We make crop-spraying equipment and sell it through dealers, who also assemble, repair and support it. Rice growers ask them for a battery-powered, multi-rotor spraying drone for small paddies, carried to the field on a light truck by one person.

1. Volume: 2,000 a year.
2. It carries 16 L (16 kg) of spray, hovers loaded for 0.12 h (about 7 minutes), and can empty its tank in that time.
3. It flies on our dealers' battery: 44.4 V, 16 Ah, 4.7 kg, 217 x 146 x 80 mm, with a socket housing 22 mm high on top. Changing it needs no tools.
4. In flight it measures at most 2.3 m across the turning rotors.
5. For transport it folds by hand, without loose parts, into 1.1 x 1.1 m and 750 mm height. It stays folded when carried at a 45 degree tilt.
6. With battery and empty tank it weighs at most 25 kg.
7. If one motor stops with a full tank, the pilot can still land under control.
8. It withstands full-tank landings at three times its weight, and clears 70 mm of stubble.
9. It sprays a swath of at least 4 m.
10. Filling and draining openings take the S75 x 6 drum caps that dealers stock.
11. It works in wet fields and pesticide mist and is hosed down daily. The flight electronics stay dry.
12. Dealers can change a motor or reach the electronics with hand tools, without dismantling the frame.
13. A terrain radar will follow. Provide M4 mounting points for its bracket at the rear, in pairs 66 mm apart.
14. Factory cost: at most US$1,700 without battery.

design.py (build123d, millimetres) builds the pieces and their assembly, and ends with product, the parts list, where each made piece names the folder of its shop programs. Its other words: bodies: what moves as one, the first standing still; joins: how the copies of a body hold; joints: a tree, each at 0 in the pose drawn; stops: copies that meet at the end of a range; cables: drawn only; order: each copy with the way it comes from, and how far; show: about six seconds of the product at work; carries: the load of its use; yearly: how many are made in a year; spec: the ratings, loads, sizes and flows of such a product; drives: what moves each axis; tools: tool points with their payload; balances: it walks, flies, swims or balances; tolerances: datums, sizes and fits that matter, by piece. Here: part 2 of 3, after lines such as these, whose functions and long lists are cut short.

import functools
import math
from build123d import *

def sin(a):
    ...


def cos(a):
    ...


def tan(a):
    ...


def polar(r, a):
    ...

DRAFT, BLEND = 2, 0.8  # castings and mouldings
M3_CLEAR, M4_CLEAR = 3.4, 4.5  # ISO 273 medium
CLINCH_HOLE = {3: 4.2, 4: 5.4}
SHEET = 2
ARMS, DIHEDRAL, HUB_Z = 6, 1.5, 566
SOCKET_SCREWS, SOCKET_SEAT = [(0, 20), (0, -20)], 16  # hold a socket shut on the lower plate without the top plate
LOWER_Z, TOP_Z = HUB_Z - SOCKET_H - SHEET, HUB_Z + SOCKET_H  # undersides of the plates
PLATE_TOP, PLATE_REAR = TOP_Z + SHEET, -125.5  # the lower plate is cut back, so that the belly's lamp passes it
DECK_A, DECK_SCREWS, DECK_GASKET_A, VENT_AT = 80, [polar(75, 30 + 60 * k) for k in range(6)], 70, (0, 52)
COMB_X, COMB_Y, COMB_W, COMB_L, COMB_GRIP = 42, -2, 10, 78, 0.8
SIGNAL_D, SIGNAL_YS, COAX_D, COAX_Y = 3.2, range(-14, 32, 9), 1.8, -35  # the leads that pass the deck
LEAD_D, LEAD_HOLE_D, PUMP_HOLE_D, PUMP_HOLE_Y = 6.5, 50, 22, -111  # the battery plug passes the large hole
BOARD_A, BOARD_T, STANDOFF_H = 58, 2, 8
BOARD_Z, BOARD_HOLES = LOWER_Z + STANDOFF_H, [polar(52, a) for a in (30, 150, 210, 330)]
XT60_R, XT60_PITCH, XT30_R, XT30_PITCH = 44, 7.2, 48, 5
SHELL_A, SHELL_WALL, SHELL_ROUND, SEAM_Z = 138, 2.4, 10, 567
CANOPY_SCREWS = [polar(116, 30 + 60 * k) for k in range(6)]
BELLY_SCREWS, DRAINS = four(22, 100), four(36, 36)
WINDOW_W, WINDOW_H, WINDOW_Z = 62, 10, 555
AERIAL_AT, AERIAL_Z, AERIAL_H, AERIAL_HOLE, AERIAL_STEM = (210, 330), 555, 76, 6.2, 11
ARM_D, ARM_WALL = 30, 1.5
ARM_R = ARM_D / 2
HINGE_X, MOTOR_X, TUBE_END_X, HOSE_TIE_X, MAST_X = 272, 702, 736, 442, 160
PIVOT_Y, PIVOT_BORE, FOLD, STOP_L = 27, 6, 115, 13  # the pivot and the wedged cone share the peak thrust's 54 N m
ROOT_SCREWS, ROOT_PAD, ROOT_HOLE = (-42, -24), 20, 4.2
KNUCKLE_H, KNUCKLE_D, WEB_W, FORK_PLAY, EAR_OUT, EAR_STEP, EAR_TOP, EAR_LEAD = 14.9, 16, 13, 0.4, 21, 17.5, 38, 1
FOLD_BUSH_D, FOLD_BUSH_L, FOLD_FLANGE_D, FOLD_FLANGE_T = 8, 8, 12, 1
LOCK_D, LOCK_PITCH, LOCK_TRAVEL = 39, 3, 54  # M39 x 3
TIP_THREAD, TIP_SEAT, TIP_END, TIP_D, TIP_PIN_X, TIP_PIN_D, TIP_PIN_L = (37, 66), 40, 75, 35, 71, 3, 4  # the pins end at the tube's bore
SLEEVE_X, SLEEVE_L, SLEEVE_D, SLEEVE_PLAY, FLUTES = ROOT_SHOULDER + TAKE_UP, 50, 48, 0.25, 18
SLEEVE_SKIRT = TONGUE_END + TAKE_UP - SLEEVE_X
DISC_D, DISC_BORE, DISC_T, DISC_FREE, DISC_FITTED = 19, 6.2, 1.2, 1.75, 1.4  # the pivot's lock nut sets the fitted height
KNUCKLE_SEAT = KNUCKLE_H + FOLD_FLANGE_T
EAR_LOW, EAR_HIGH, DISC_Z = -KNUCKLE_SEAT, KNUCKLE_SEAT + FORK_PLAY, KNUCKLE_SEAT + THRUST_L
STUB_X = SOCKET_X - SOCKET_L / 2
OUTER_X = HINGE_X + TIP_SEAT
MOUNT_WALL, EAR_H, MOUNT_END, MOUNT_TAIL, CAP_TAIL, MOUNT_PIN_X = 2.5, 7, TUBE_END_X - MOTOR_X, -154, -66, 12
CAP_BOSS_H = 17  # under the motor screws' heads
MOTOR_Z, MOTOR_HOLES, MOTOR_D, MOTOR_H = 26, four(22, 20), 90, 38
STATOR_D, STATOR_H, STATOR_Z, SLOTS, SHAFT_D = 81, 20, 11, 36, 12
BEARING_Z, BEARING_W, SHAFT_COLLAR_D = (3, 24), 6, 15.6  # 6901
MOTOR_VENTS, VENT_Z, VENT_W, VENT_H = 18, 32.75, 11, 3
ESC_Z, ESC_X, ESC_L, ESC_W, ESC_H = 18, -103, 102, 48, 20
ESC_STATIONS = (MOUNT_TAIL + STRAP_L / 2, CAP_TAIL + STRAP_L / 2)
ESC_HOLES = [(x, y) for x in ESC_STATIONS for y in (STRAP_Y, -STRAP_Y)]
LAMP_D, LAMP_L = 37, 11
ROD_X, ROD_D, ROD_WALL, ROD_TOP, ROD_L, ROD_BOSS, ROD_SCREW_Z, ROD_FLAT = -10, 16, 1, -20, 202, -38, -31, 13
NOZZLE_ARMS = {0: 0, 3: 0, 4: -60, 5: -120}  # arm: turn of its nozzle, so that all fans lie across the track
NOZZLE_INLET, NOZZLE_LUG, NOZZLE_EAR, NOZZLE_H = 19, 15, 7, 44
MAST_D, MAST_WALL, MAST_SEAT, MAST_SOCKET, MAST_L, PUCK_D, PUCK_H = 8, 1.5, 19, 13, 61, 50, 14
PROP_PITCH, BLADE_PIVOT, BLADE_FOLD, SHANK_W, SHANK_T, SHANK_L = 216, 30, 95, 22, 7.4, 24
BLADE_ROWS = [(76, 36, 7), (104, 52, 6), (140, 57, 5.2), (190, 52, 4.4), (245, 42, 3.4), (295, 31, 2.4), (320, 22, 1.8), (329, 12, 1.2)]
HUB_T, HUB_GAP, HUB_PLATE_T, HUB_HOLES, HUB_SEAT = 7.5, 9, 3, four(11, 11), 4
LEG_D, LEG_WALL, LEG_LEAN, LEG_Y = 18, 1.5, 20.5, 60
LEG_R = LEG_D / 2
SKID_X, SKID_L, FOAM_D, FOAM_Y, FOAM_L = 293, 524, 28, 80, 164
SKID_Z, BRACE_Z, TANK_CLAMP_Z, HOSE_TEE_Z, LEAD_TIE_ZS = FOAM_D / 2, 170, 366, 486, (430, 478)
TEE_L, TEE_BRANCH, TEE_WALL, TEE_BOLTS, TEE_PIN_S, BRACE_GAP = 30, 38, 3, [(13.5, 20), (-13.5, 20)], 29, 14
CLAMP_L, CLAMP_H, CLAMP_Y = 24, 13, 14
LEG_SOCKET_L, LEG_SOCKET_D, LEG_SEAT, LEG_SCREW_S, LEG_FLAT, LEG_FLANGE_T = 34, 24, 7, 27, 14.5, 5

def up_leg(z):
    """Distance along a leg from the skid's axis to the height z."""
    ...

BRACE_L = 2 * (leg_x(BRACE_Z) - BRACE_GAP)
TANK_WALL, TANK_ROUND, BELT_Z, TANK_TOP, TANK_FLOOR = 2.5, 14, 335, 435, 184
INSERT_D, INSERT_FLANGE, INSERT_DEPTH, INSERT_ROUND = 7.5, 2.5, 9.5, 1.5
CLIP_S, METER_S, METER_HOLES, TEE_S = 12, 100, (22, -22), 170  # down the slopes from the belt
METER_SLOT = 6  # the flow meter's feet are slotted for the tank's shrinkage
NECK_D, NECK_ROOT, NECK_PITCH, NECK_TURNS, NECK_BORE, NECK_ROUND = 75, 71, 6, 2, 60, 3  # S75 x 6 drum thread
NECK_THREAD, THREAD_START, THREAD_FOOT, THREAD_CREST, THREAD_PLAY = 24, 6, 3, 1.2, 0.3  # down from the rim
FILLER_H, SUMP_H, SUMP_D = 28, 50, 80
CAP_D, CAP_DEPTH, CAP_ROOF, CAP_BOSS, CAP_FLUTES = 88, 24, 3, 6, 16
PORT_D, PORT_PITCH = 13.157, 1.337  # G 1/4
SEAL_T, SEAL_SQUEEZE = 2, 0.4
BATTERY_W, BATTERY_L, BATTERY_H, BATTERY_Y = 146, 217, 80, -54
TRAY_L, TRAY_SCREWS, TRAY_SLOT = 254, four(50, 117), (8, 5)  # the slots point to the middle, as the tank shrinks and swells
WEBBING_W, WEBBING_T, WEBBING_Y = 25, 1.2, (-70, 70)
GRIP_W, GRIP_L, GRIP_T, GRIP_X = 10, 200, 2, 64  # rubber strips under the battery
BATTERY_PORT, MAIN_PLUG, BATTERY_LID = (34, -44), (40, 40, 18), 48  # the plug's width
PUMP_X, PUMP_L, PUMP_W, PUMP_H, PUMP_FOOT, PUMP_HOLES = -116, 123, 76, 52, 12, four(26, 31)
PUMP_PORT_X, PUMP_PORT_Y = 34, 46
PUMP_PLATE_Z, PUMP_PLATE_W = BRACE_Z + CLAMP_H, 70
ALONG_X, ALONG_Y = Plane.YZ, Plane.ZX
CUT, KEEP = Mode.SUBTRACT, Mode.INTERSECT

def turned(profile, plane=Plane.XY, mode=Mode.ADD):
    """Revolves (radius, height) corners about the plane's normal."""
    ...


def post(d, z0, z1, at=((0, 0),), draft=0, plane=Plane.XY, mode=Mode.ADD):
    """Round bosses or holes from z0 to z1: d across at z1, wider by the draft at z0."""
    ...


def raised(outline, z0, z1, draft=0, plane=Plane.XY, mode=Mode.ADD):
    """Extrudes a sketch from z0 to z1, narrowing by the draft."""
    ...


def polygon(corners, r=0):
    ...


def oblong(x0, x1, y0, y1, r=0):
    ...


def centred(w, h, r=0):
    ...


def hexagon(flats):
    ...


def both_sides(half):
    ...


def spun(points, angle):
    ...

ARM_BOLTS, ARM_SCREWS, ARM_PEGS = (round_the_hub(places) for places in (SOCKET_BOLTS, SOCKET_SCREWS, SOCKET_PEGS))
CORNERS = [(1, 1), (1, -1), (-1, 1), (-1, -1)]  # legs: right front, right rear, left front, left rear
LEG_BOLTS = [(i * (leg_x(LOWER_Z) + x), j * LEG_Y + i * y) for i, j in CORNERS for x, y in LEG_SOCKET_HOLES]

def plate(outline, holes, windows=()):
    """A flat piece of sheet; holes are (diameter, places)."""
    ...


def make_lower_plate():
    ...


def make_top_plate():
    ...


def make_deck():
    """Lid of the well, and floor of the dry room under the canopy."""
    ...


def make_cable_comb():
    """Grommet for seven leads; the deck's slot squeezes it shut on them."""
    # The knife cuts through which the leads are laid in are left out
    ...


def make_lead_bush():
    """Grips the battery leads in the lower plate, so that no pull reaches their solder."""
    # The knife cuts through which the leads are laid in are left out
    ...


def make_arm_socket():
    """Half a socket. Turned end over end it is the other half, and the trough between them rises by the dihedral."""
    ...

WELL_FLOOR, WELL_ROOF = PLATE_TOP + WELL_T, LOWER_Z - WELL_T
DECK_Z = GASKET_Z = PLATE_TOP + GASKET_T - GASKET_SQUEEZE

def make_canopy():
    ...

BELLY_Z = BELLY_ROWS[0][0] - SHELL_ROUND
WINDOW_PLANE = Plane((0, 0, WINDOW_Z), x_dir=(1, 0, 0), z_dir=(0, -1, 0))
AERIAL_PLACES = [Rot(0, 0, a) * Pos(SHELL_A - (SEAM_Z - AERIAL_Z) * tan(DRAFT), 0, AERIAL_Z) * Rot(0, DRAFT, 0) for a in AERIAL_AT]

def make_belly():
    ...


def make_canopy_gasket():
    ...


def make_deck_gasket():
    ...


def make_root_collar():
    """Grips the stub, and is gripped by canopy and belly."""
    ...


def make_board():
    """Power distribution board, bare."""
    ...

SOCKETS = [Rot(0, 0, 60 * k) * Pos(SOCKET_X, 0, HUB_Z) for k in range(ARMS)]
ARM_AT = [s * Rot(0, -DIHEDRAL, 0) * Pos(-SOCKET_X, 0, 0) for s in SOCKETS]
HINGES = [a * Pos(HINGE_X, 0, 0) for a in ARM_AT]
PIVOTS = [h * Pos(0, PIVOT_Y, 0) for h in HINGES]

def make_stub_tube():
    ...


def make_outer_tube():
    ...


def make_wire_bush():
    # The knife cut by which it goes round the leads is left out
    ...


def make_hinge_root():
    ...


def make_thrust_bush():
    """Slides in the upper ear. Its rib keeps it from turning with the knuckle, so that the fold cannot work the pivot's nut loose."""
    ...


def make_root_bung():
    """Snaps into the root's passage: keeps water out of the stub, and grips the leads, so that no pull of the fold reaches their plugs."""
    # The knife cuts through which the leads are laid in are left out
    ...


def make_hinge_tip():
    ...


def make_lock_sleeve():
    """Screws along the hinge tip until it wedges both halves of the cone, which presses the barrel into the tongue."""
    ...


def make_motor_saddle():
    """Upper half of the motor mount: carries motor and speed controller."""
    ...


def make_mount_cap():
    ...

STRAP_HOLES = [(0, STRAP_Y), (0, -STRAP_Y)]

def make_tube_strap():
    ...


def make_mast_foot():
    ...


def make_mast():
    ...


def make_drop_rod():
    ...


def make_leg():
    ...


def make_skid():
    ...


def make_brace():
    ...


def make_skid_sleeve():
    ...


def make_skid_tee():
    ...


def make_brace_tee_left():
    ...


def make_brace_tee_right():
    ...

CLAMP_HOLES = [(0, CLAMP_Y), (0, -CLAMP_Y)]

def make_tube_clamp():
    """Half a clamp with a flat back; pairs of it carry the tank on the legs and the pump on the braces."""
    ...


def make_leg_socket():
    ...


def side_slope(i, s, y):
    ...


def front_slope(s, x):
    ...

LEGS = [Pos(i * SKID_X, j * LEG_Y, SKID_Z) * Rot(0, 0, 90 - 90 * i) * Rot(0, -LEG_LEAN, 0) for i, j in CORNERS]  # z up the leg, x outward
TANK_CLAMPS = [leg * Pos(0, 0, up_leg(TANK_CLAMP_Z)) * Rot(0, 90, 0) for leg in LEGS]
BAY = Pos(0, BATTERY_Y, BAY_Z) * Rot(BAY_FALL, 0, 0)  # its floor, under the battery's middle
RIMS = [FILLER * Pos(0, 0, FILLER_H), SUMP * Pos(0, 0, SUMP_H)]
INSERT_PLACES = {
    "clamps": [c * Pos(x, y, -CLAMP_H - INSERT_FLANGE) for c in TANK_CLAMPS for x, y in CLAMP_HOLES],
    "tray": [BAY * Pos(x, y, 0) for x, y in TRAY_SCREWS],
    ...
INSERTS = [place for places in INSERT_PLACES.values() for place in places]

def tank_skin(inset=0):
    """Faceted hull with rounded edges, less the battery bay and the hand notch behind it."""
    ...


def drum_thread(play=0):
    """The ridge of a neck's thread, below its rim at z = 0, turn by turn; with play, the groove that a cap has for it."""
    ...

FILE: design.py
def neck(height, foot_d, inset):
    """As moulded, with a shut end; z = 0 is its rim."""
    r, foot, step, root = NECK_ROOT / 2 - inset, foot_d / 2 - inset, -NECK_THREAD - inset * tan(22.5), -height - inset
    shoulder = [(r, step), (foot, step + r - foot)] * (foot > r)
    with BuildPart() as p:
        with BuildSketch(Plane.XZ) as side:
            Polygon((0, -inset), (r, -inset), *shoulder, (foot, root), (foot_d / 2 + 2.5, root), (foot_d / 2 + 2.5, root - 1), (0, root - 1), align=None)
            for corner, radius in [((r, -inset), NECK_ROUND - inset / 3), ((foot, root), 2 + inset), *zip(shoulder, (2 + inset, 4 - inset))]:
                fillet(side.vertices().sort_by_distance(corner)[0], radius)
        revolve(side.sketch, Axis.Z)
    return p.part


def tank_moulding(inset=0):
    """The outside, or with the wall as inset the inside, as it leaves the mould."""
    with BuildPart() as boss:
        post(INSERT_D + 2 * inset, 1, -INSERT_DEPTH - inset)
        fillet(boss.edges().group_by(Axis.Z)[0], INSERT_ROUND + inset)
        if inset:
            post(INSERT_D + 2 * inset, 0.5 - inset, -inset - 1, draft=45)
    with BuildPart() as p:
        add(tank_skin(inset))
        add([RIMS[0] * neck(FILLER_H, NECK_ROOT, inset), RIMS[1] * neck(SUMP_H, SUMP_D, inset)])
        add([place * boss.part for place in INSERTS], mode=CUT)
        if not inset:
            add([rim * turn for rim in RIMS for turn in drum_thread()])
    return p.part


def make_tank():
    """Rotation-moulded in one with its two threaded necks and the inserts' blind pockets; the necks' ends are routed open, which leaves a lip for the seal."""
    with BuildPart() as p:
        add(tank_moulding())
        add(tank_moulding(TANK_WALL), mode=CUT)
        for rim in RIMS:
            post(NECK_BORE, -TANK_WALL - 1, 1, plane=Plane(rim), mode=CUT)
    return p.part


CAP_H, CAP_BORE = CAP_DEPTH + CAP_ROOF, NECK_ROOT + 2 * THREAD_PLAY
CAP_ON_RIM = Pos(0, 0, SEAL_T - SEAL_SQUEEZE - CAP_DEPTH)


def make_tank_cap():
    """Closes filler and sump alike; the G 1/4 port takes the breather or the outlet elbow."""
    r, bore, port = CAP_D / 2, CAP_BORE / 2, PORT_D / 2
    with BuildPart() as p:
        turned([(bore + 1, 0), (bore, 1), (bore, CAP_DEPTH), (port, CAP_DEPTH), (port, CAP_H + CAP_BOSS), (9.8, CAP_H + CAP_BOSS), (10, CAP_H), (r - 4.4, CAP_H), (r - 2.9, CAP_H - 1.5), (r - 2.4, 3), (r, 3), (r, 0)])
        for k in range(CAP_FLUTES):
            raised(Rot(0, 0, 360 * k / CAP_FLUTES) * oblong(r - 3.4, r, -1.4, 1.4), 3, CAP_H - 4, 1)
        for turn in drum_thread(THREAD_PLAY)[1:]:
            add(CAP_ON_RIM.inverse() * turn, mode=CUT)
    return p.part


SEAL_D, SEAL_BORE = CAP_BORE + 0.4, NECK_BORE - 2


def make_cap_seal():
    return washer(SEAL_BORE, SEAL_D, SEAL_T)


def make_battery_tray():
    slots = [Pos(i * 36, y) * Rot(0, 0, i * 20) * centred(46, 6, 2.9) for i in (1, -1) for y in range(-40, 41, 16)]
    slots += [Pos(x, y) * SlotOverall(*TRAY_SLOT, rotation=math.degrees(math.atan2(y, x))) for x, y in TRAY_SCREWS]
    return plate(centred(BATTERY_W, TRAY_L, 12), [], slots)


PUMP_PLATE_BOLTS = [(x, j * LEG_Y + y) for j in (1, -1) for x, y in CLAMP_HOLES]


def make_pump_plate():
    w, end = PUMP_PLATE_W / 2, LEG_Y + CLAMP_Y + 8
    outline = polygon(both_sides([(14, -end), (w, -40), (w, 40), (14, end)]), 5)
    return plate(outline, [(M4_CLEAR, PUMP_HOLES + PUMP_PLATE_BOLTS)], [centred(34, 46, 8)])


# ---------------------------------------------------------------- bought parts: standard ones to their catalogue sizes
def screw(d, length, head_d, head_h, key, button=False):
    r, head = d / 2, head_d / 2
    crown = [(head, 0.3), (head * 0.8, head_h * 0.65), (head * 0.5, head_h)] if button else [(head, head_h - 0.3), (head - 0.3, head_h)]
    with BuildPart() as p:
        turned([(0, -length), (r - 0.4, -length), (r, 0.4 - length), (r, 0), (head, 0), *crown, (0, head_h)])
        raised(hexagon(key), head_h * 0.45, head_h, mode=CUT)
    return p.part


def cap_screw(d, length):
    """ISO 4762"""
    return screw(d, length, {3: 5.5, 4: 7}[d], d, {3: 2.5, 4: 3}[d])


def button_screw(d, length):
    """ISO 7380"""
    return screw(d, length, 1.9 * d, 0.55 * d, {3: 2, 4: 2.5}[d], button=True)


def flanged_screw(d, length):
    """ISO 7380-2"""
    with BuildPart() as p:
        add(button_screw(d, length))
        post(2.3 * d, 0, 0.5)
    return p.part


def shoulder_screw(d, length, thread, head_h):
    """ISO 7379 pattern: the shoulder is ground under size, the thread one size smaller."""
    with BuildPart() as p:
        add(screw(d - 0.04, length, d + 4, head_h, d / 2))
        post(d - 1, -length, -length - thread)
    return p.part


# Shoulder, its length, the thread's length, the head's height. A blade's 2.6 kN crosses only the plain shoulder: 45 MPa of shear, 260 of bending
FOLD_BOLT, BLADE_BOLT = (PIVOT_BORE, 45, 9.5, 4.5), (6, HUB_SEAT + HUB_GAP + HUB_PLATE_T, 8, 3)
BLADE_BORE = BLADE_BOLT[0] + 0.1


def make_fold_bush():
    r, bore = FOLD_BUSH_D / 2 + 0.03, PIVOT_BORE / 2 + 0.01
    return revolved([(bore, FOLD_FLANGE_T - FOLD_BUSH_L), (r - 0.3, FOLD_FLANGE_T - FOLD_BUSH_L), (r, 1 + FOLD_FLANGE_T - FOLD_BUSH_L), (r, 0),
                     (FOLD_FLANGE_D / 2, 0), (FOLD_FLANGE_D / 2, FOLD_FLANGE_T), (bore + 0.4, FOLD_FLANGE_T), (bore, FOLD_FLANGE_T - 0.4)])


def make_tube_pin():
    """ISO 8752, as fitted; free, it is 3.4 across."""
    with BuildPart() as p:
        post(TIP_PIN_D + 0.04, 0, TIP_PIN_L)
        post(1.8, 0, TIP_PIN_L, mode=CUT)
        raised(oblong(0, 2, -0.1, 0.1), 0, TIP_PIN_L, mode=CUT)
    return p.part


SIGNAL_PLUG_W, SIGNAL_PLUG_H, SIGNAL_PLUG_IN, SIGNAL_PLUG_OUT = 7.5, 4.5, 5, 2.5


def signal_key(grown=0):
    """The section of a signal plug: two cut corners let it in one way only."""
    w, h = SIGNAL_PLUG_W / 2 + grown, SIGNAL_PLUG_H / 2 + grown
    return polygon(both_sides([(w, -h), (w, h - 1), (w - 1, h)]))


def make_signal_plug():
    with BuildPart() as p:
        raised(signal_key(0.02), -SIGNAL_PLUG_IN, SIGNAL_PLUG_OUT)
    return p.part


def ribbed_stem(bore):
    """Corners of a plug's stem below z = 0, with three barbs a millimetre wider than the tube's bore."""
    core, rib = bore / 2 - 0.4, bore / 2 + 0.5
    return [(0, -10)] + [corner for z in (-10, -7, -4) for corner in ((core, z), (rib, z + 1.6), (rib, z + 2), (core, z + 2))] + [(core, 0)]


def nut(d, flats, height, collar=0):
    with BuildPart() as p:
        raised(hexagon(flats), 0, height)
        if collar:
            post(flats - 1.2, height, height + collar, draft=12)
        post(d, 0, height + collar, mode=CUT)
    return p.part


def make_pivot_nut():
    with BuildPart() as p:
        add(nut(5, 8, 5, 1.8))
        turned([(2.5, 0), (5.9, 0), (5.9, 1), (3.9, 1.8), (2.5, 1.8)])
    return p.part


def make_disc_spring():
    """As fitted, its rim down."""
    r, rim = DISC_BORE / 2, DISC_D / 2
    return revolved([(rim, 0), (rim, DISC_T), (r, DISC_FITTED), (r, DISC_FITTED - DISC_T)])


def clinch_nut(d):
    body, height = {3: (6.3, 1.5), 4: (7.9, 2)}[d]
    with BuildPart() as p:
        turned([(d / 2, -0.9), (CLINCH_HOLE[d] / 2, -0.9), (CLINCH_HOLE[d] / 2, 0), (body / 2, 0), (body / 2, height), (d / 2, height)])
    return p.part


def washer(bore, d, t):
    with BuildPart() as p:
        post(d, 0, t)
        post(bore, 0, t, mode=CUT)
    return p.part


def revolved(profile):
    with BuildPart() as p:
        turned(profile)
    return p.part


def block(w, length, h, r=2):
    with BuildPart() as p:
        raised(centred(w, length, r), 0, h)
    return p.part


def grommet(hole, wall):
    """Its groove takes a wall from z = 0 up."""
    r = hole / 2
    return revolved([(r - 3, -2), (r + 2, -2), (r + 2, 0), (r, 0), (r, wall), (r + 2, wall), (r + 2, wall + 2), (r - 3, wall + 2)])


INSERT_THREAD = (INSERT_FLANGE, 1.5 - INSERT_DEPTH)


def make_tank_insert():
    """What is screwed on bears on its flange, not on the plastic."""
    # Its knurls and barbs, which melt 0.2 into the pocket's wall, are left out
    r, (top, end) = INSERT_D / 2, INSERT_THREAD
    return revolved([(2, end), (2, top), (4.2, top), (4.5, top - 0.3), (4.5, 0), (r, 0), (r, end + 0.5), (r - 0.5, end)])


def make_motor_stator():
    """Base, bearing boss, laminated stack with its slots, and the end turns of the windings."""
    top, r, seat = STATOR_Z + STATOR_H, STATOR_D / 2, BEARING_Z[0] + BEARING_W
    with BuildPart() as p:
        turned([(12, 0), (45, 0), (47, 2), (46, 10), (43, 10), (43, 8), (15, 8), (15, 17), (28, 17), (28, STATOR_Z - 2), (r - 2, STATOR_Z - 2), (r - 2, STATOR_Z),
                (r, STATOR_Z), (r, top), (r - 2, top), (r - 2, top + 2), (28, top + 2), (28, 21), (15, 21), (15, 30), (12, 30), (12, 24), (10.5, 24), (10.5, seat), (12, seat)])
        post(3, STATOR_Z, top, [polar(r - 0.8, 360 * k / SLOTS) for k in range(SLOTS)], mode=CUT)
        post(4, 0, 8, MOTOR_HOLES, mode=CUT)
    return p.part


def make_motor_rotor():
    """Bell with its ring of magnets and its ring of cooling vents, and the shaft, whose end cap carries the thrust into the lower bearing."""
    # The end cap, which is screwed into the shaft, is drawn as one with it
    r, gap, s, collar = MOTOR_D / 2, STATOR_D / 2 + 0.5, SHAFT_D / 2, SHAFT_COLLAR_D / 2
    with BuildPart() as p:
        turned([(0, 0.5), (collar, 0.5), (collar, BEARING_Z[0]), (s, BEARING_Z[0]), (s, 30), (collar, 30), (collar, 31), (20, 31), (22, 34.5), (gap + 2, 34.5), (gap + 2, 31), (gap, 31), (gap, STATOR_Z), (r, STATOR_Z),
                (r, 28), (r - 0.6, 28.5), (r, 29), (r, 35), (r - 3, MOTOR_H), (5, MOTOR_H), (5, MOTOR_H + 3), (0, MOTOR_H + 3)])
        post(3, MOTOR_H - 6.5, MOTOR_H, HUB_HOLES, mode=CUT)
        with PolarLocations(r, MOTOR_VENTS), Locations((0, 0, VENT_Z)):
            Box(6, VENT_W, VENT_H, mode=CUT)
    return p.part


def make_speed_controller():
    with BuildPart() as p:
        raised(centred(ESC_L, ESC_W, 4), 0, ESC_H)
        chamfer(p.edges().group_by(Axis.Z)[-1], 3)
        for y in range(-15, 16, 6):
            raised(oblong(-ESC_L / 2, ESC_L / 2, y - 1.5, y + 1.5), ESC_H - 4, ESC_H, mode=CUT)
        post(3, 0, 8, [(x - ESC_X, y) for x, y in ESC_HOLES], mode=CUT)
    return p.part


LAMP_SOCKET = Plane((0, 0, -10), x_dir=(0, 1, 0), z_dir=(0, 0, -1))


def make_arm_lamp():
    r = LAMP_D / 2
    with BuildPart() as p:
        turned(ribbed_stem(ARM_D - 2 * ARM_WALL) + [(r, 0), (r, LAMP_L - 3), (r - 2, LAMP_L - 1), (r - 4, LAMP_L - 1), (r - 4.5, LAMP_L - 2), (r - 10, LAMP_L), (0, LAMP_L)])
        raised(signal_key(), -SIGNAL_PLUG_IN, 0, plane=LAMP_SOCKET, mode=CUT)
    return p.part


STOP_X = BLADE_PIVOT + 20 * cos(BLADE_FOLD) - SHANK_W / 2 * sin(BLADE_FOLD)  # the corners that a folded blade meets
STOP_Y = 20 * sin(BLADE_FOLD) + SHANK_W / 2 * cos(BLADE_FOLD)
BLADE_PIVOTS = [(BLADE_PIVOT, 0), (-BLADE_PIVOT, 0)]


def hub_outline():
    return centred(2 * BLADE_PIVOT + 22, 22, 10.5) + centred(2 * STOP_X, 2 * STOP_Y)


def make_propeller_hub():
    with BuildPart() as p:
        raised(hub_outline(), 0, HUB_T)
        raised(centred(2 * STOP_X, 2 * STOP_Y), HUB_T, HUB_T + HUB_GAP)
        post(10.1, 0, HUB_T + HUB_GAP, mode=CUT)
        post(3.2, 0, HUB_T + HUB_GAP, HUB_HOLES, mode=CUT)
        post(BLADE_BOLT[0], 0, HUB_T, BLADE_PIVOTS, mode=CUT)
        post(BLADE_BOLT[0] + 4.5, 0, HUB_T - HUB_SEAT, BLADE_PIVOTS, mode=CUT)
    return p.part


def make_propeller_plate():
    with BuildPart() as p:
        raised(hub_outline(), 0, HUB_PLATE_T)
        post(3.2, 0, HUB_PLATE_T, HUB_HOLES, mode=CUT)
        post(BLADE_BOLT[0], 0, HUB_PLATE_T, BLADE_PIVOTS, mode=CUT)
    return p.part


def blade(hand):
    """Along +x from its pivot; hand 1 turns anticlockwise seen from above."""
    def section(radius, chord, thickness, angle, camber):
        turns = range(0, 360, 30)
        foil = [(chord / 2 * cos(t), thickness / 2 * sin(t) * (1 + 8 * camber * cos(t)) + camber * chord * sin(t) ** 2) for t in turns]
        points = [(radius - BLADE_PIVOT, hand * y, z + SHANK_T / 2) for y, z in spun(foil, angle)]
        return Face(Wire([Edge.make_spline([Vector(q) for q in points], periodic=True, parameters=list(range(13)))]))

    sections = [section(BLADE_PIVOT + SHANK_L - 3, SHANK_W - 1.5, SHANK_T - 0.8, 0, 0)]
    sections += [section(r, chord, t, min(math.degrees(math.atan(PROP_PITCH / (2 * math.pi * r))), r / 5), 0.035) for r, chord, t in BLADE_ROWS]
    with BuildPart() as p:
        loft(sections)
        post(SHANK_W, 0, SHANK_T)
        raised(oblong(0, SHANK_L, -SHANK_W / 2, SHANK_W / 2), 0, SHANK_T)
        post(BLADE_BORE, 0, SHANK_T, mode=CUT)
    return p.part


BAYONET = [(0, -26)]  # its two lugs lie in the cap's seats; the quarter-turn ramps to them are left out


def make_nozzle_body():
    """Slit socket for the rod, anti-drip valve toward +x, hose inlet on the -y side, bayonet below."""
    with BuildPart() as p:
        turned([(0, -30), (6, -30), (6, -22), (9, -22), (9, -2), (12, 0), (12, 16), (ROD_D / 2 + 0.05, 16), (ROD_D / 2 + 0.05, 0), (0, 0)])
        turned([(0, 0), (8, 0), (8, 13), (11, 13), (11, 24), (9, 26), (0, 26)], Plane(ALONG_X.origin + (0, 0, -11), z_dir=(1, 0, 0)))
        post(11, 0, -NOZZLE_INLET, [(-11, 0)], plane=ALONG_Y)
        post(3.5, -9, 9, BAYONET, plane=ALONG_X)
        post(13, -17, 8, [(0, -NOZZLE_INLET)])
        post(6, -13, 8, [(0, -NOZZLE_INLET)], mode=CUT)
        post(5, 0, -NOZZLE_INLET, [(-11, 0)], plane=ALONG_Y, mode=CUT)
        post(5, -30, -8, mode=CUT)
        raised(oblong(9, NOZZLE_LUG + 4, -NOZZLE_EAR, NOZZLE_EAR, 1), 5, 16)
        raised(oblong(0, NOZZLE_LUG + 4, -0.6, 0.6), 2, 16, mode=CUT)
        post(3.2, 0, NOZZLE_EAR, [(11, NOZZLE_LUG)], plane=ALONG_Y, mode=CUT)
        post(3, 0, -NOZZLE_EAR, [(11, NOZZLE_LUG)], plane=ALONG_Y, mode=CUT)
    return p.part


def make_nozzle_tip():
    with BuildPart() as p:
        turned([(6, -22), (10, -22), (10, -36), (6, -38), (5, -NOZZLE_H), (0.8, -NOZZLE_H), (0.8, -42), (2.5, -40), (2.5, -30), (6, -30)])
        raised(polygon([(-1, -NOZZLE_H), (1, -NOZZLE_H), (0, 1.6 - NOZZLE_H)]), -7, 7, plane=ALONG_X, mode=CUT)
        for way in (1, -1):
            raised(oblong(-1.5, 1.5, way * 9, way * 13), -35, -24)
        post(3.5, -11, 11, BAYONET, plane=ALONG_X, mode=CUT)
    return p.part


TIE_REACH, TEE_OFFSET, TEE_ARM, CLIP_REACH, FITTING_H = 6, 18, 20, 13, 11
HOSE_DROP = ARM_R + TIE_REACH


def double_tie(d):
    """One loop round a tube, one round a hose or three leads."""
    with BuildPart() as p:
        post(d + 2.6, -2.5, 2.5, plane=ALONG_X)
        post(11, -2.5, 2.5, [(0, -d / 2 - TIE_REACH)], plane=ALONG_X)
        post(d, -3, 3, plane=ALONG_X, mode=CUT)
        post(8.2, -3, 3, [(0, -d / 2 - TIE_REACH)], plane=ALONG_X, mode=CUT)
    return p.part


def hose_tee(plane):
    """Push-fit tee: two mouths along the plane's y, the third toward -x."""
    across, down = Plane(plane.origin, z_dir=plane.y_dir), Plane(plane.origin, z_dir=-plane.x_dir)
    post(14, -TEE_ARM, TEE_ARM, plane=across)
    post(13, 0, TEE_ARM, plane=down)
    post(6, -TEE_ARM, TEE_ARM, plane=across, mode=CUT)
    post(5.5, 0, TEE_ARM, plane=down, mode=CUT)


def make_leg_tee():
    with BuildPart() as p:
        post(LEG_D + 5, -7, 7)
        hose_tee(Plane((TEE_OFFSET, 0, 0), x_dir=(0, 0, 1), z_dir=(1, 0, 0)))
        post(LEG_D - 0.06, -8, 8, mode=CUT)
        raised(oblong(-LEG_D, 0, -7.5, 7.5), -8, 8, mode=CUT)
    return p.part


def make_main_tee():
    with BuildPart() as p:
        raised(oblong(-16, 6, -6, 6, 3), 0, 2)
        raised(oblong(-16, -10, -4, 4), 2, FITTING_H - 4)
        hose_tee(Plane((-13, 0, FITTING_H)))
        post(M4_CLEAR, 0, 2, mode=CUT)
    return p.part


def make_hose_clip():
    with BuildPart() as p:
        post(15, 0, 2)
        raised(oblong(-5, 5, 0, CLIP_REACH), 0, 2)
        post(12, -5, 5, [(CLIP_REACH, 6)], plane=ALONG_X)
        post(8.4, -6, 6, [(CLIP_REACH, 6)], plane=ALONG_X, mode=CUT)
        post(M4_CLEAR, 0, 2, mode=CUT)
    return p.part


def make_flow_meter():
    with BuildPart() as p:
        raised(centred(56, 12, 5), 0, 2)
        post(34, 0, 22)
        post(13, -30, 30, [(FITTING_H, 0)], plane=ALONG_Y)
        post(8, -30, 30, [(FITTING_H, 0)], plane=ALONG_Y, mode=CUT)
        with BuildSketch():
            with Locations([(x, 0) for x in METER_HOLES]):
                SlotOverall(METER_SLOT, M4_CLEAR)
        extrude(amount=2, mode=CUT)
    return p.part


ELBOW_H, ELBOW_L = 24, 24


def make_outlet_elbow():
    mouth = Plane((0, 0, ELBOW_H), z_dir=(1, 0, 0))
    with BuildPart() as p:
        post(PORT_D, -8, 0)
        raised(hexagon(17), 0, 6)
        post(13, 6, ELBOW_H + 6)
        post(17, -7, ELBOW_L, plane=mouth)
        post(8, -8, ELBOW_H + 2, mode=CUT)
        post(8.5, -3, ELBOW_L, plane=mouth, mode=CUT)
    return p.part


def make_breather():
    return revolved([(1, -8), (PORT_D / 2, -8), (PORT_D / 2, 0), (11, 0), (11, 3), (9, 5), (1, 5)])


PUMP_AXIS = -PUMP_FOOT - PUMP_H / 2
PUMP_SHAFT = Plane((0, 0, PUMP_AXIS), x_dir=(0, 1, 0), z_dir=(1, 0, 0))


def make_pump_housing():
    """Hangs from four feet at z = 0: ribbed motor toward -x, diaphragm head toward +x."""
    end = PUMP_L / 2
    with BuildPart() as p:
        post(PUMP_H - 5, -end, 0, plane=PUMP_SHAFT)
        for x in range(-56, -8, 7):
            post(PUMP_H, x, x + 3, plane=PUMP_SHAFT)
        raised(centred(56, PUMP_H, 8), -2, end - 10, plane=PUMP_SHAFT)
        raised(centred(44, 38, 6), end - 10, end, plane=PUMP_SHAFT)
        raised(centred(66, PUMP_W, 7), -PUMP_FOOT - 5, -PUMP_FOOT)
        post(12, -PUMP_FOOT, 0, PUMP_HOLES)
        post(15, -PUMP_PORT_Y, PUMP_PORT_Y, [(PUMP_AXIS - 6, PUMP_PORT_X)], plane=ALONG_Y)
        post(7, -PUMP_PORT_Y, PUMP_PORT_Y, [(PUMP_AXIS - 6, PUMP_PORT_X)], plane=ALONG_Y, mode=CUT)
        turned([(0, -57), (4, -57), (4, -48), (18.5, -48), (18.5, -12), (4, -12), (4, 0), (14, 0), (14, 16), (0, 16)], PUMP_SHAFT, CUT)
        post(2, PUMP_AXIS, PUMP_AXIS - PUMP_H, [(8, 0)], mode=CUT)  # the crankcase's weep hole
        post(4, -9, 0, PUMP_HOLES, mode=CUT)
    return p.part


def make_pump_rotor():
    with BuildPart() as p:
        post(8, -56.9, 14, plane=PUMP_SHAFT)
        post(36, -47.9, -12.1, plane=PUMP_SHAFT)
        post(22, 4, 12, [(1.5, 0)], plane=PUMP_SHAFT)
    return p.part


def make_battery():
    (x, y), (w, _, h) = BATTERY_PORT, MAIN_PLUG
    with BuildPart() as p:
        raised(centred(BATTERY_W, BATTERY_L), 0, BATTERY_H)
        fillet(p.edges(), 4)
        raised(centred(BATTERY_W + 2, BATTERY_L + 2) - centred(BATTERY_W - 2, BATTERY_L - 2, 3), BATTERY_LID - 2, BATTERY_LID, mode=CUT)
        raised(oblong(x - w / 2 - 2.5, x + w / 2 + 2.5, y - 10, y + 4, 2), BATTERY_H, BATTERY_H + h + 4)
        raised(Pos(x, BATTERY_H + 2 + h / 2) * main_key(), -y - 4, 6 - y, plane=Plane.XZ, mode=CUT)
    return p.part


def main_key(grown=0):
    w, h = MAIN_PLUG[0] / 2 + grown, MAIN_PLUG[2] / 2 + grown
    return polygon([(-w, -h), (w - 5, -h), (w, 5 - h), (w, h - 5), (w - 5, h), (-w, h)], 3)


def make_battery_plug():
    with BuildPart() as p:
        raised(main_key(0.02), -MAIN_PLUG[1], 0, plane=Plane.XZ)
    return p.part


def make_battery_strap():
    height = BATTERY_H + GRIP_T + SHEET
    with BuildPart() as p:
        raised(centred(BATTERY_W + 2 * WEBBING_T, height + 2 * WEBBING_T, WEBBING_T), -WEBBING_W / 2, WEBBING_W / 2, plane=Plane.XZ)
        raised(centred(BATTERY_W, height), -WEBBING_W, WEBBING_W, plane=Plane.XZ, mode=CUT)
    return p.part


def socket(w, h, length):
    """A board socket with its keyed nose toward +x, from its pins."""
    with BuildPart() as p:
        raised(oblong(-2, length / 2, -w / 2, w / 2), 0, h)
        raised(plug_nose(w, h), length / 2, length, plane=ALONG_X)
    return p.part


def plug_nose(w, h):
    y, key = w / 2 - 1, h / 4
    return polygon([(-y, 1), (y - key, 1), (y, 1 + key), (y, h - 1 - key), (y - key, h - 1), (-y, h - 1)])


def plug(w, h, length):
    with BuildPart() as p:
        raised(oblong(length / 2, length * 1.5, -w / 2, w / 2), 0, h)
        raised(plug_nose(w - 0.06, h), length / 2, length, plane=ALONG_X, mode=CUT)
    return p.part


XT60, XT30 = (15.6, 8.2, 15), (10.2, 5.6, 11)  # width, height, length
CONTROLLER, RECEIVER, PAD_T = (40, 58, 16), (40, 26, 11), 3
CONTROLLER_Y, RECEIVER_Y, PORT_Z, RADIO_PORT_Z = 8, -44, 10, 4
CONTROLLER_PORTS = [Plane((i * CONTROLLER[0] / 2, y - CONTROLLER_Y, PORT_Z), x_dir=(0, i, 0), z_dir=(i, 0, 0)) for i in (1, -1) for y in SIGNAL_YS]
CONTROLLER_PORTS += [Plane((0, -CONTROLLER[1] / 2, RADIO_PORT_Z), x_dir=(1, 0, 0), z_dir=(0, -1, 0))]


def make_flight_controller():
    with BuildPart() as p:
        raised(centred(*CONTROLLER[:2], 1), 0, CONTROLLER[2])
        for port in CONTROLLER_PORTS:
            raised(signal_key(), -SIGNAL_PLUG_IN, 0, plane=port, mode=CUT)
    return p.part


def make_status_lamp():
    inside = SHELL_A - SHELL_WALL - (SEAM_Z - WINDOW_Z) * tan(DRAFT)
    with BuildPart() as p:
        raised(centred(WINDOW_W - 0.2, WINDOW_H - 0.2, 3.9), inside - 1, SHELL_A, plane=WINDOW_PLANE)
        raised(centred(WINDOW_W + 3, WINDOW_H + 4, 2), inside - 9, inside - 0.25, plane=WINDOW_PLANE)
    return p.part


def make_aerial():
    with BuildPart() as p:
        post(6, -AERIAL_STEM, 0, plane=ALONG_X)
        post(9, 0, 7, plane=ALONG_X)
        post(7, 7, 16, plane=ALONG_X)
        post(3.5, 0, AERIAL_H, [(13, 0)], 0.5)
    return p.part


def make_puck():
    r, seat = PUCK_D / 2, MAST_D / 2 + 0.05
    return revolved([(seat, -7), (seat + 2.5, -7), (seat + 3.5, -3), (r - 4, -3), (r, 0), (r, 4), (r - 3, 7.5), (r - 10, 10), (0, PUCK_H - 3), (0, 0), (seat, 0)])


# ---------------------------------------------------------------- places
FLIP, END_OVER, Z_TO_X = Rot(180, 0, 0), Rot(0, 180, 0), Rot(0, 90, 0)
Z_TO_Y, Z_TO_BACK = Rot(-90, 0, 0), Rot(90, 0, 0)
PODS = [a * Pos(MOTOR_X, 0, 0) for a in ARM_AT]
MOTORS = [p * Pos(0, 0, MOTOR_Z) for p in PODS]
HUBS = [m * Pos(0, 0, MOTOR_H) for m in MOTORS]
BLADES = [[h * Rot(0, 0, a) * Pos(BLADE_PIVOT, 0, HUB_T) for a in (0, 180)] for h in HUBS]
NOZZLES = {k: PODS[k] * Pos(ROD_X, 0, ROD_TOP - ROD_L) * Rot(0, 0, turn) for k, turn in NOZZLE_ARMS.items()}
MAST_ARM = 3
MAST = ARM_AT[MAST_ARM] * Pos(MAST_X, 0, 0)
LEG_TOPS = [leg * Pos(0, 0, up_leg(LOWER_Z)) for leg in LEGS]
SKID_TEES = [leg * Plane((0, 0, 0), x_dir=(0, 1, 0), z_dir=(1, 0, 0)).location for leg in LEGS]
BRACE_TEES = [leg * Pos(0, 0, up_leg(BRACE_Z)) * Plane((0, 0, 0), x_dir=(0, 0, 1), z_dir=(0, -1, 0)).location for leg in LEGS]
LEG_TEES = [leg * Pos(0, 0, up_leg(HOSE_TEE_Z)) for leg in LEGS[::2]]
PUMP = Pos(PUMP_X, 0, PUMP_PLATE_Z)
PUMP_CLAMPS = [Pos(PUMP_X, y, BRACE_Z) for y in (LEG_Y, -LEG_Y)]
CAPS = [rim * CAP_ON_RIM for rim in RIMS]
ELBOW = CAPS[1] * Pos(0, 0, CAP_H + CAP_BOSS) * Rot(0, 0, 145)
ON_INSERT = Pos(0, 0, INSERT_FLANGE)
CLIPS = [place * ON_INSERT * Rot(0, 0, 90 - 90 * i) for place, (i, _) in zip(INSERT_PLACES["clips"], CORNERS)]
METER, MAIN_TEE = side_slope(-1, METER_S, 0) * ON_INSERT, front_slope(TEE_S, 0) * ON_INSERT
TRAY = BAY * ON_INSERT
BATTERY = TRAY * Pos(0, 0, SHEET + GRIP_T)

BATTERY_PLUG = BATTERY * Pos(BATTERY_PORT[0], BATTERY_PORT[1] - 6, BATTERY_H + 2 + MAIN_PLUG[2] / 2)
POWER_PORTS = [Rot(0, 0, 60 * k) * Pos(XT60_R, 0, BOARD_Z + BOARD_T) for k in range(ARMS)]
PUMP_PORT = Rot(0, 0, 270) * Pos(XT30_R, 0, BOARD_Z + BOARD_T)
DECK_TOP = DECK_Z + SHEET
FLIGHT_CONTROLLER = Pos(0, CONTROLLER_Y, DECK_TOP + PAD_T)
LAMPS = [p * Pos(MOUNT_END, 0, 0) * Z_TO_X for p in PODS]
SIGNAL_PLUGS = [FLIGHT_CONTROLLER * port.location for port in CONTROLLER_PORTS] + [lamp * LAMP_SOCKET.location for lamp in LAMPS]
LEAD_TIES = [LEGS[3] * Pos(0, 0, up_leg(z)) * Plane((0, 0, 0), x_dir=(0, 0, 1), z_dir=(0, -1, 0)).location for z in LEAD_TIE_ZS]


def at(place, points, z=0, turn=Location()):
    return [place * Pos(x, y, z) * turn for x, y in points]


def each(places, points, z=0, turn=Location()):
    return [spot for place in places for spot in at(place, points, z, turn)]


HERE = Location()

if __name__ == "__main__":
    arm_socket, stub_tube, outer_tube, hinge_root, hinge_tip = make_arm_socket(), make_stub_tube(), make_outer_tube(), make_hinge_root(), make_hinge_tip()
    lock_sleeve, root_collar, motor_saddle, mount_cap, tube_strap = make_lock_sleeve(), make_root_collar(), make_motor_saddle(), make_mount_cap(), make_tube_strap()
    leg, leg_socket, skid, brace, skid_sleeve, drop_rod = make_leg(), make_leg_socket(), make_skid(), make_brace(), make_skid_sleeve(), make_drop_rod()
    skid_tee, tee_left, tee_right, tube_clamp = make_skid_tee(), make_brace_tee_left(), make_brace_tee_right(), make_tube_clamp()
    tank_cap, cap_seal, tank_insert, battery_strap = make_tank_cap(), make_cap_seal(), make_tank_insert(), make_battery_strap()
    stator, rotor, controller, arm_lamp = make_motor_stator(), make_motor_rotor(), make_speed_controller(), make_arm_lamp()
    outer_ring, inner_ring = washer(15.9, 24, BEARING_W), washer(SHAFT_D, 15.8, BEARING_W)  # 6901
    hub, hub_plate, blade_ccw, blade_cw = make_propeller_hub(), make_propeller_plate(), blade(1), blade(-1)
    nozzle_body, nozzle_tip, hose_tie, leg_tee, hose_clip, aerial = make_nozzle_body(), make_nozzle_tip(), double_tie(ARM_D), make_leg_tee(), make_hose_clip(), make_aerial()
    power_socket, power_plug, grip_strip = socket(*XT60), plug(*XT60), block(GRIP_W, GRIP_L, GRIP_T)
    skid_plug = revolved(ribbed_stem(LEG_D - 2 * LEG_WALL) + [(LEG_R, 0), (LEG_R, 2), (LEG_R - 3, 4), (0, 4)])
    m3x6, m4x8, m4x10, cover_screw = button_screw(3, 6), button_screw(4, 8), button_screw(4, 10), flanged_screw(3, 6)
    m3x14, m3x20, m3x25, m3x30, m3x40 = (cap_screw(3, length) for length in (14, 20, 25, 30, 40))
    m4x30, m4x35, m4x40, m4x50 = button_screw(4, 30), *(cap_screw(4, length) for length in (35, 40, 50))
    fold_pivot, blade_pivot = shoulder_screw(*FOLD_BOLT), shoulder_screw(*BLADE_BOLT)
    m3_nut, m4_nut, m5_nut, m6_nut = nut(3, 5.5, 2.4, 1.6), nut(4, 7, 3.2, 1.8), nut(5, 8, 4.7, 1.5), nut(6, 10, 5.2, 1.8)
    m3_clinch, m4_clinch, fold_bush, signal_plug, lead_tie = clinch_nut(3), clinch_nut(4), make_fold_bush(), make_signal_plug(), double_tie(LEG_D)
    root_bung, thrust_bush, disc_spring, pivot_nut = make_root_bung(), make_thrust_bush(), make_disc_spring(), make_pivot_nut()
    nylon_washer, wave_washer, standoff = washer(6.4, 12, 1), washer(6.4, 12, HUB_GAP - SHANK_T - 1), washer(3, CLINCH_HOLE[3], STANDOFF_H)
    tube_pin, wire_bush, cable_comb, deck_standoff = make_tube_pin(), make_wire_bush(), make_cable_comb(), washer(3, CLINCH_HOLE[3], DECK_Z - TOP_Z)
    shell_screws = at(HERE, CANOPY_SCREWS, WELL_FLOOR) + at(HERE, BELLY_SCREWS, WELL_ROOF, FLIP)
    blade_places, tee_bolts = [b for pair in BLADES for b in pair], each(SKID_TEES, TEE_BOLTS) + each(BRACE_TEES, spun(TEE_BOLTS, -LEG_LEAN))
    assembly = Compound(children=[
        Pos(0, 0, LOWER_Z) * make_lower_plate(),  # Lower plate-1
        Pos(0, 0, TOP_Z) * make_top_plate(),  # Top plate-1
        Pos(0, 0, DECK_Z) * make_deck(),  # Deck-1
        Pos(0, 0, PLATE_TOP) * make_deck_gasket(),  # Deck gasket-1
        *[p * deck_standoff for p in at(HERE, DECK_SCREWS, TOP_Z)],  # Deck standoff
        *[Pos(x, 0, DECK_TOP) * cable_comb for x in (COMB_X, -COMB_X)],  # Cable comb
        Pos(*VENT_AT, DECK_TOP) * revolved([(0, 0), (5, 0), (5, 0.4), (0, 0.4)]),  # Vent membrane-1
        make_canopy(),  # Canopy-1
        make_belly(),  # Belly-1
        Pos(0, 0, PLATE_TOP) * make_canopy_gasket(),  # Canopy gasket-1
        *[s * turn * arm_socket for s in SOCKETS for turn in (END_OVER, HERE)],  # Arm socket
        *[p * m4x50 for p in at(HERE, ARM_BOLTS, PLATE_TOP)],  # Socket bolt, thread lock
        *[p * m4_clinch for p in at(HERE, ARM_BOLTS, LOWER_Z, FLIP)],  # Socket nut
        *[p * m3x40 for p in at(HERE, ARM_SCREWS, HUB_Z + SOCKET_SEAT)],  # Socket screw, thread lock
        *[p * m3_clinch for p in at(HERE, ARM_SCREWS, LOWER_Z, FLIP)],  # Socket screw nut
        *[p * m3_clinch for p in at(HERE, CANOPY_SCREWS, TOP_Z, FLIP) + at(HERE, BELLY_SCREWS, LOWER_Z + SHEET)],  # Cover nut
        *[p * cover_screw for p in shell_screws],  # Cover screw, nylon patch
        *[p * m3x6 for p in at(HERE, DECK_SCREWS, DECK_TOP)],  # Deck screw, thread lock
        Pos(0, 0, LOWER_Z + SHEET) * make_lead_bush(),  # Lead bush-1
        Pos(0, PUMP_HOLE_Y, LOWER_Z) * grommet(PUMP_HOLE_D, SHEET),  # Plate grommet-1
        Pos(0, 0, BELLY_Z) * grommet(LEAD_HOLE_D, SHELL_WALL),  # Belly grommet-1
        Pos(0, 0, BOARD_Z) * make_board(),  # Distribution board-1
        *[p * standoff for p in at(HERE, BOARD_HOLES, LOWER_Z)],  # Board standoff
        *[p * m3x6 for p in at(HERE, BOARD_HOLES, BOARD_Z + BOARD_T)],  # Board screw, thread lock
        *[p * power_socket for p in POWER_PORTS],  # Power socket
        *[p * power_plug for p in POWER_PORTS],  # Power plug
        PUMP_PORT * socket(*XT30),  # Pump socket-1
        PUMP_PORT * plug(*XT30),  # Pump plug-1
        Pos(0, CONTROLLER_Y, DECK_TOP) * block(*CONTROLLER[:2], PAD_T),  # Damping pad-1
        FLIGHT_CONTROLLER * make_flight_controller(),  # Flight controller-1
        *[p * signal_plug for p in SIGNAL_PLUGS],  # Signal plug
        Pos(0, RECEIVER_Y, DECK_TOP) * block(*RECEIVER),  # Radio receiver-1
        make_status_lamp(),  # Status lamp-1
        *[p * aerial for p in AERIAL_PLACES],  # Aerial
        *[p * Pos(-SHELL_WALL, 0, 0) * Rot(0, -90, 0) * m6_nut for p in AERIAL_PLACES],  # Aerial nut
        MAST * make_mast_foot(),  # Mast foot-1
        *[p * m3x14 for p in at(MAST, STRAP_HOLES, -EAR_H, FLIP)],  # Mast screw, thread lock
        MAST * Pos(0, 0, MAST_SEAT) * Rot(0, -90, 0) * make_mast(),  # Mast-1
        MAST * Pos(0, 0, MAST_SEAT + MAST_L) * make_puck(),  # Satellite receiver-1
        *[a * Pos(STUB_X, 0, 0) * stub_tube for a in ARM_AT],  # Stub tube
        *[a * Pos(SHELL_A + 0.5, 0, 0) * Z_TO_X * root_collar for a in ARM_AT],  # Root collar
        *[h * hinge_root for h in HINGES],  # Hinge root
        *[p * m4x40 for p in each([h * Z_TO_BACK for h in HINGES], [(x, 0) for x in ROOT_SCREWS], ROOT_PAD)],  # Root screw, thread lock
        *[h * ALONG_X.location * root_bung for h in HINGES],  # Root bung
        *[h * hinge_tip for h in HINGES],  # Hinge tip
        *[p * Pos(0, 0, -EAR_OUT) * FLIP * fold_pivot for p in PIVOTS],  # Fold pivot
        *[p * Pos(0, 0, KNUCKLE_SEAT) * thrust_bush for p in PIVOTS],  # Thrust bush
        *[p * Pos(0, 0, DISC_Z + DISC_FITTED) * turn * disc_spring for p in PIVOTS for turn in (FLIP, HERE)],  # Disc spring
        *[p * Pos(0, 0, DISC_Z + 2 * DISC_FITTED) * pivot_nut for p in PIVOTS],  # Pivot nut
        *[p * turn * Pos(0, 0, KNUCKLE_H) * fold_bush for p in PIVOTS for turn in (HERE, FLIP)],  # Fold bush
        *[h * Pos(SLEEVE_X, 0, 0) * Z_TO_X * lock_sleeve for h in HINGES],  # Lock sleeve
        *[h * turn * Pos(TIP_PIN_X, -TIP_D / 2, 0) * Z_TO_Y * tube_pin for h in HINGES for turn in (HERE, FLIP)],  # Tube pin
        *[a * Pos(OUTER_X, 0, 0) * outer_tube for a in ARM_AT],  # Outer tube
        *[p * motor_saddle for p in PODS],  # Motor saddle
        *[p * FLIP * mount_cap for p in PODS],  # Mount cap
        *[p * FLIP * tube_strap for p in each(PODS, [(ESC_STATIONS[0], 0)]) + [MAST]],  # Tube strap
        *[p * m4x50 for p in each(PODS, MOTOR_HOLES, -CAP_BOSS_H, FLIP)],  # Motor screw, thread lock
        *[p * m3x30 for p in each(PODS, ESC_HOLES, -EAR_H, FLIP)],  # Controller screw, thread lock
        *[p * Pos(ESC_X, 0, ESC_Z) * Z_TO_X * wire_bush for p in PODS],  # Wire bush
        *[p * Pos(ESC_X, 0, ESC_Z) * controller for p in PODS],  # Speed controller
        *[p * arm_lamp for p in LAMPS],  # Arm lamp
        *[m * stator for m in MOTORS],  # Motor stator
        *[m * rotor for m in MOTORS],  # Motor rotor
        *[m * Pos(0, 0, z) * outer_ring for m in MOTORS for z in BEARING_Z],  # Motor bearing outer ring
        *[m * Pos(0, 0, z) * inner_ring for m in MOTORS for z in BEARING_Z],  # Motor bearing inner ring
        *[h * hub for h in HUBS],  # Propeller hub
        *[h * Pos(0, 0, HUB_T + HUB_GAP) * hub_plate for h in HUBS],  # Propeller plate
        *[p * m3x25 for p in each(HUBS, HUB_HOLES, HUB_T + HUB_GAP + HUB_PLATE_T)],  # Hub screw, thread lock
        *[b * Pos(0, 0, 1) * blade_ccw for pair in BLADES[::2] for b in pair],  # Propeller blade CCW
        *[b * Pos(0, 0, 1) * blade_cw for pair in BLADES[1::2] for b in pair],  # Propeller blade CW
        *[b * nylon_washer for b in blade_places],  # Blade washer
        *[b * Pos(0, 0, 1 + SHANK_T) * wave_washer for b in blade_places],  # Blade wave washer
        *[b * Pos(0, 0, -HUB_SEAT) * FLIP * blade_pivot for b in blade_places],  # Blade pivot, thread lock
        *[b * Pos(0, 0, HUB_GAP + HUB_PLATE_T) * m5_nut for b in blade_places],  # Blade nut
        *[PODS[k] * Pos(ROD_X, 0, ROD_TOP) * Z_TO_X * drop_rod for k in NOZZLES],  # Drop rod
        *[PODS[k] * Pos(ROD_X, -ROD_FLAT, ROD_SCREW_Z) * Z_TO_BACK * m3x25 for k in NOZZLES],  # Rod screw, thread lock
        *[n * nozzle_body for n in NOZZLES.values()],  # Nozzle body
        *[n * nozzle_tip for n in NOZZLES.values()],  # Nozzle tip
        *[n * Pos(NOZZLE_LUG, NOZZLE_EAR, 11) * Z_TO_Y * m3x14 for n in NOZZLES.values()],  # Nozzle screw, nylon patch
        *[ARM_AT[k] * Pos(HOSE_TIE_X, 0, 0) * hose_tie for k in NOZZLES],  # Hose tie
        *[t * leg_socket for t in LEG_TOPS],  # Leg socket
        *[p * m4x8 for p in at(HERE, LEG_BOLTS, LOWER_Z + SHEET)],  # Leg socket screw, thread lock
        *[t * Pos(0, LEG_FLAT + 0.05, -LEG_SCREW_S) * Z_TO_Y * m4x30 for t in LEG_TOPS],  # Leg screw, thread lock
        *[p * Pos(0, 0, LEG_R) * Rot(0, -90, 0) * leg for p in LEGS[::2]],  # Front leg
        *[p * Pos(0, 0, LEG_R) * Rot(0, -90, 0) * leg for p in LEGS[1::2]],  # Rear leg
        *[t * Pos(-i * LEG_Y - SKID_L / 2, 0, 0) * skid for t, i in zip(SKID_TEES[::2], (1, -1))],  # Skid
        *[Pos(i * SKID_X, j * FOAM_Y, SKID_Z) * Rot(0, 0, 90 * j) * skid_sleeve for i, j in CORNERS],  # Skid sleeve
        *[Pos(i * SKID_X, j * SKID_L / 2, SKID_Z) * Rot(-90 * j, 0, 0) * skid_plug for i, j in CORNERS],  # Skid plug
        *[t * turn * skid_tee for t in SKID_TEES for turn in (HERE, END_OVER)],  # Skid tee
        *[Pos(-BRACE_L / 2, y, BRACE_Z) * brace for y in (LEG_Y, -LEG_Y)],  # Brace
        *[t * tee_left for t in BRACE_TEES],  # Brace tee left
        *[t * END_OVER * tee_right for t in BRACE_TEES],  # Brace tee right
        *[p * Pos(0, 0, EAR_H) * m3x20 for p in tee_bolts],  # Clamp screw
        *[p * Pos(0, 0, -EAR_H) * FLIP * m3_nut for p in tee_bolts],  # Clamp nut
        *[c * turn * tube_clamp for c in TANK_CLAMPS + PUMP_CLAMPS for turn in (HERE, FLIP)],  # Tube clamp
        *[p * m4x35 for p in each(TANK_CLAMPS, CLAMP_HOLES, CLAMP_H)],  # Tank bolt, thread lock
        make_tank(),  # Tank-1
        *[p * tank_insert for p in INSERTS],  # Tank insert
        CAPS[0] * tank_cap,  # Filler cap-1
        CAPS[1] * tank_cap,  # Sump cap-1
        *[c * Pos(0, 0, CAP_DEPTH - SEAL_T) * cap_seal for c in CAPS],  # Cap seal
        CAPS[0] * Pos(0, 0, CAP_H + CAP_BOSS) * make_breather(),  # Breather-1
        ELBOW * make_outlet_elbow(),  # Outlet elbow-1
        METER * make_flow_meter(),  # Flow meter-1
        MAIN_TEE * make_main_tee(),  # Main tee-1
        *[c * hose_clip for c in CLIPS],  # Hose clip
        *[t * leg_tee for t in LEG_TEES],  # Leg tee
        *[t * lead_tie for t in LEAD_TIES],  # Lead tie
        *[p * ON_INSERT * Pos(0, 0, 2) * m4x10 for use in ("tray", "clips", "meter", "tee") for p in INSERT_PLACES[use]],  # Tank screw, thread lock
        TRAY * make_battery_tray(),  # Battery tray-1
        BATTERY * make_battery(),  # Battery-1
        *[BATTERY * Pos(0, y, (BATTERY_H - GRIP_T - SHEET) / 2) * battery_strap for y in WEBBING_Y],  # Battery strap
        *[BATTERY * Pos(x, 0, -GRIP_T) * grip_strip for x in (GRIP_X, -GRIP_X)],  # Grip strip
        BATTERY_PLUG * make_battery_plug(),  # Battery plug-1
        PUMP * make_pump_plate(),  # Pump plate-1
        *[p * m4x35 for p in at(PUMP, PUMP_PLATE_BOLTS, SHEET)],  # Pump plate bolt
        *[p * m4_nut for p in at(PUMP, PUMP_PLATE_BOLTS, -2 * CLAMP_H, FLIP)],  # Pump plate nut
        *[p * m4x10 for p in at(PUMP, PUMP_HOLES, SHEET)],  # Pump screw, thread lock
        PUMP * make_pump_housing(),  # Pump housing-1
        PUMP * make_pump_rotor(),  # Pump rotor-1
    ])


# ---------------------------------------------------------------- product
def point(place, x=0, y=0, z=0):
    return [round(v, 3) for v in (place * Pos(x, y, z)).position]


def way(place, x, y, z):
    return [round(v, 6) for v in ((place * Pos(x, y, z)).position - place.position).normalized()]


def copies(name, count, group=0):
    """The names of so many copies: the first lot, or a later one."""
    return [f"{name}-{group * count + n + 1}" for n in range(count)]


def one(name, k=0):
    return f"{name}-{k + 1}"


def made(folder, material, finish, **more):
    return {"folder": folder, "material": material, "finish": finish, **more}


def bought(name, finish, material, grams, **more):
    return {"bought": name, "finish": finish, "material": material, "grams": grams, **more}


def fastener(size):
    return {"bought": size, "material": "stainless steel 304", "finish": "stainless steel"}


def thread(male, d, pitch, start, end):
    return {"male": male, "d": d, "pitch": pitch, "from": list(start), "to": list(end)}


PITCH = {3: 0.5, 4: 0.7, 5: 0.8}


def tapped(d, places, z0, z1):
    return [thread(False, d, PITCH[d], (x, y, z0), (x, y, z1)) for x, y in places]


TUBE, CASTING, NYLON, STEEL = "aluminium 6061-T6", "aluminium A380", "PA6-GF30", "stainless steel 304"
BLACK, PAINT, ANODISED, YELLOW, WHITE = "black plastic", "#202226 paint", "#24262b anodised", "#f6c81c plastic", "#ebe7e2 plastic"
# The winding suits the 26 inch propeller: 59 N at 3800 rpm and 870 W in loaded hover, 106 N at 5060 rpm on 44.4 V, 126 N and 2700 W on a full battery.
# Its 1600 W is the lasting rating; full thrust is for seconds, within the peak torque.
MOTOR = "brushless outrunner motor 8120, 135 rpm/V, 44.4 V 1600 W, sensorless, IPX6"
NOZZLE = "spray nozzle for 16 mm rod, with 8 mm push-fit inlet, anti-drip valve, bayonet cap and flat fan tip 110-015"
PUMP_UNIT = "brushless motor 44.4 V 60 W with diaphragm pump head, 5 L/min, 3.5 bar, and its controller, IP67"
CAP_PORT = [thread(False, PORT_D, PORT_PITCH, (0, 0, CAP_H + CAP_BOSS), (0, 0, CAP_DEPTH))]
PORT_THREAD = [thread(True, PORT_D, PORT_PITCH, (0, 0, 0), (0, 0, -8))]


def shoulder_bolt(d, length, end, head_h, grams):
    threads = [thread(True, d - 1, PITCH[d - 1], (0, 0, -length), (0, 0, -length - end))]
    return bought(f"shoulder screw {d} x {length}, M{d - 1}, head {head_h} high, hardened", "stainless steel", "stainless steel 420", grams, threads=threads)


PIECES = {
    "Lower plate": made("lower_plate", TUBE, ANODISED),
    "Top plate": made("top_plate", TUBE, ANODISED),
    "Deck": made("deck", TUBE, ANODISED),
    "Canopy": made("canopy", "ASA", YELLOW),
    "Belly": made("belly", "ASA", YELLOW),
    "Canopy gasket": made("canopy_gasket", "foam", "dark grey foam"),
    "Deck gasket": made("deck_gasket", "foam", "dark grey foam"),
    "Cable comb": made("cable_comb", "rubber EPDM", "black rubber"),
    "Lead bush": made("lead_bush", "rubber EPDM", "black rubber"),
    "Wire bush": made("wire_bush", "rubber EPDM", "black rubber"),
    "Arm socket": made("arm_socket", CASTING, PAINT),
    "Distribution board": made("distribution_board", "FR4", "green"),
    "Mast foot": made("mast_foot", NYLON, BLACK),
    "Mast": made("mast", TUBE, "aluminium"),
    "Stub tube": made("stub_tube", TUBE, ANODISED),
    "Root collar": made("root_collar", "rubber EPDM", "black rubber"),
    "Root bung": made("root_bung", "rubber EPDM", "black rubber"),
    "Hinge root": made("hinge_root", CASTING, PAINT),
    "Thrust bush": made("thrust_bush", "sintered stainless steel", "stainless steel"),
    "Hinge tip": made("hinge_tip", CASTING, PAINT, threads=[thread(True, LOCK_D, LOCK_PITCH, (TIP_THREAD[1], 0, 0), (TIP_THREAD[0], 0, 0))]),
    "Lock sleeve": made("lock_sleeve", NYLON, BLACK, threads=[thread(False, LOCK_D, LOCK_PITCH, (0, 0, SLEEVE_L), (0, 0, SLEEVE_SKIRT))]),
    "Outer tube": made("outer_tube", TUBE, ANODISED),
    "Motor saddle": made("motor_saddle", CASTING, PAINT),
    "Mount cap": made("mount_cap", CASTING, PAINT),
    "Tube strap": made("tube_strap", NYLON, BLACK),
    "Drop rod": made("drop_rod", TUBE, ANODISED),
    "Leg socket": made("leg_socket", CASTING, PAINT),
    "Front leg": made("leg", TUBE, ANODISED),
    "Rear leg": made("leg", TUBE, "aluminium"),
    "Skid": made("skid", TUBE, "aluminium"),
    "Skid sleeve": made("skid_sleeve", "foam", "#3a3638 foam"),
    "Skid tee": made("skid_tee", NYLON, BLACK),
    "Brace": made("brace", TUBE, ANODISED),
    "Brace tee left": made("brace_tee_left", NYLON, BLACK),
    "Brace tee right": made("brace_tee_right", NYLON, BLACK),
    "Tube clamp": made("tube_clamp", NYLON, BLACK),
    "Tank": made("tank", "HDPE", WHITE),
    "Cap seal": made("cap_seal", "rubber FKM", "black rubber"),
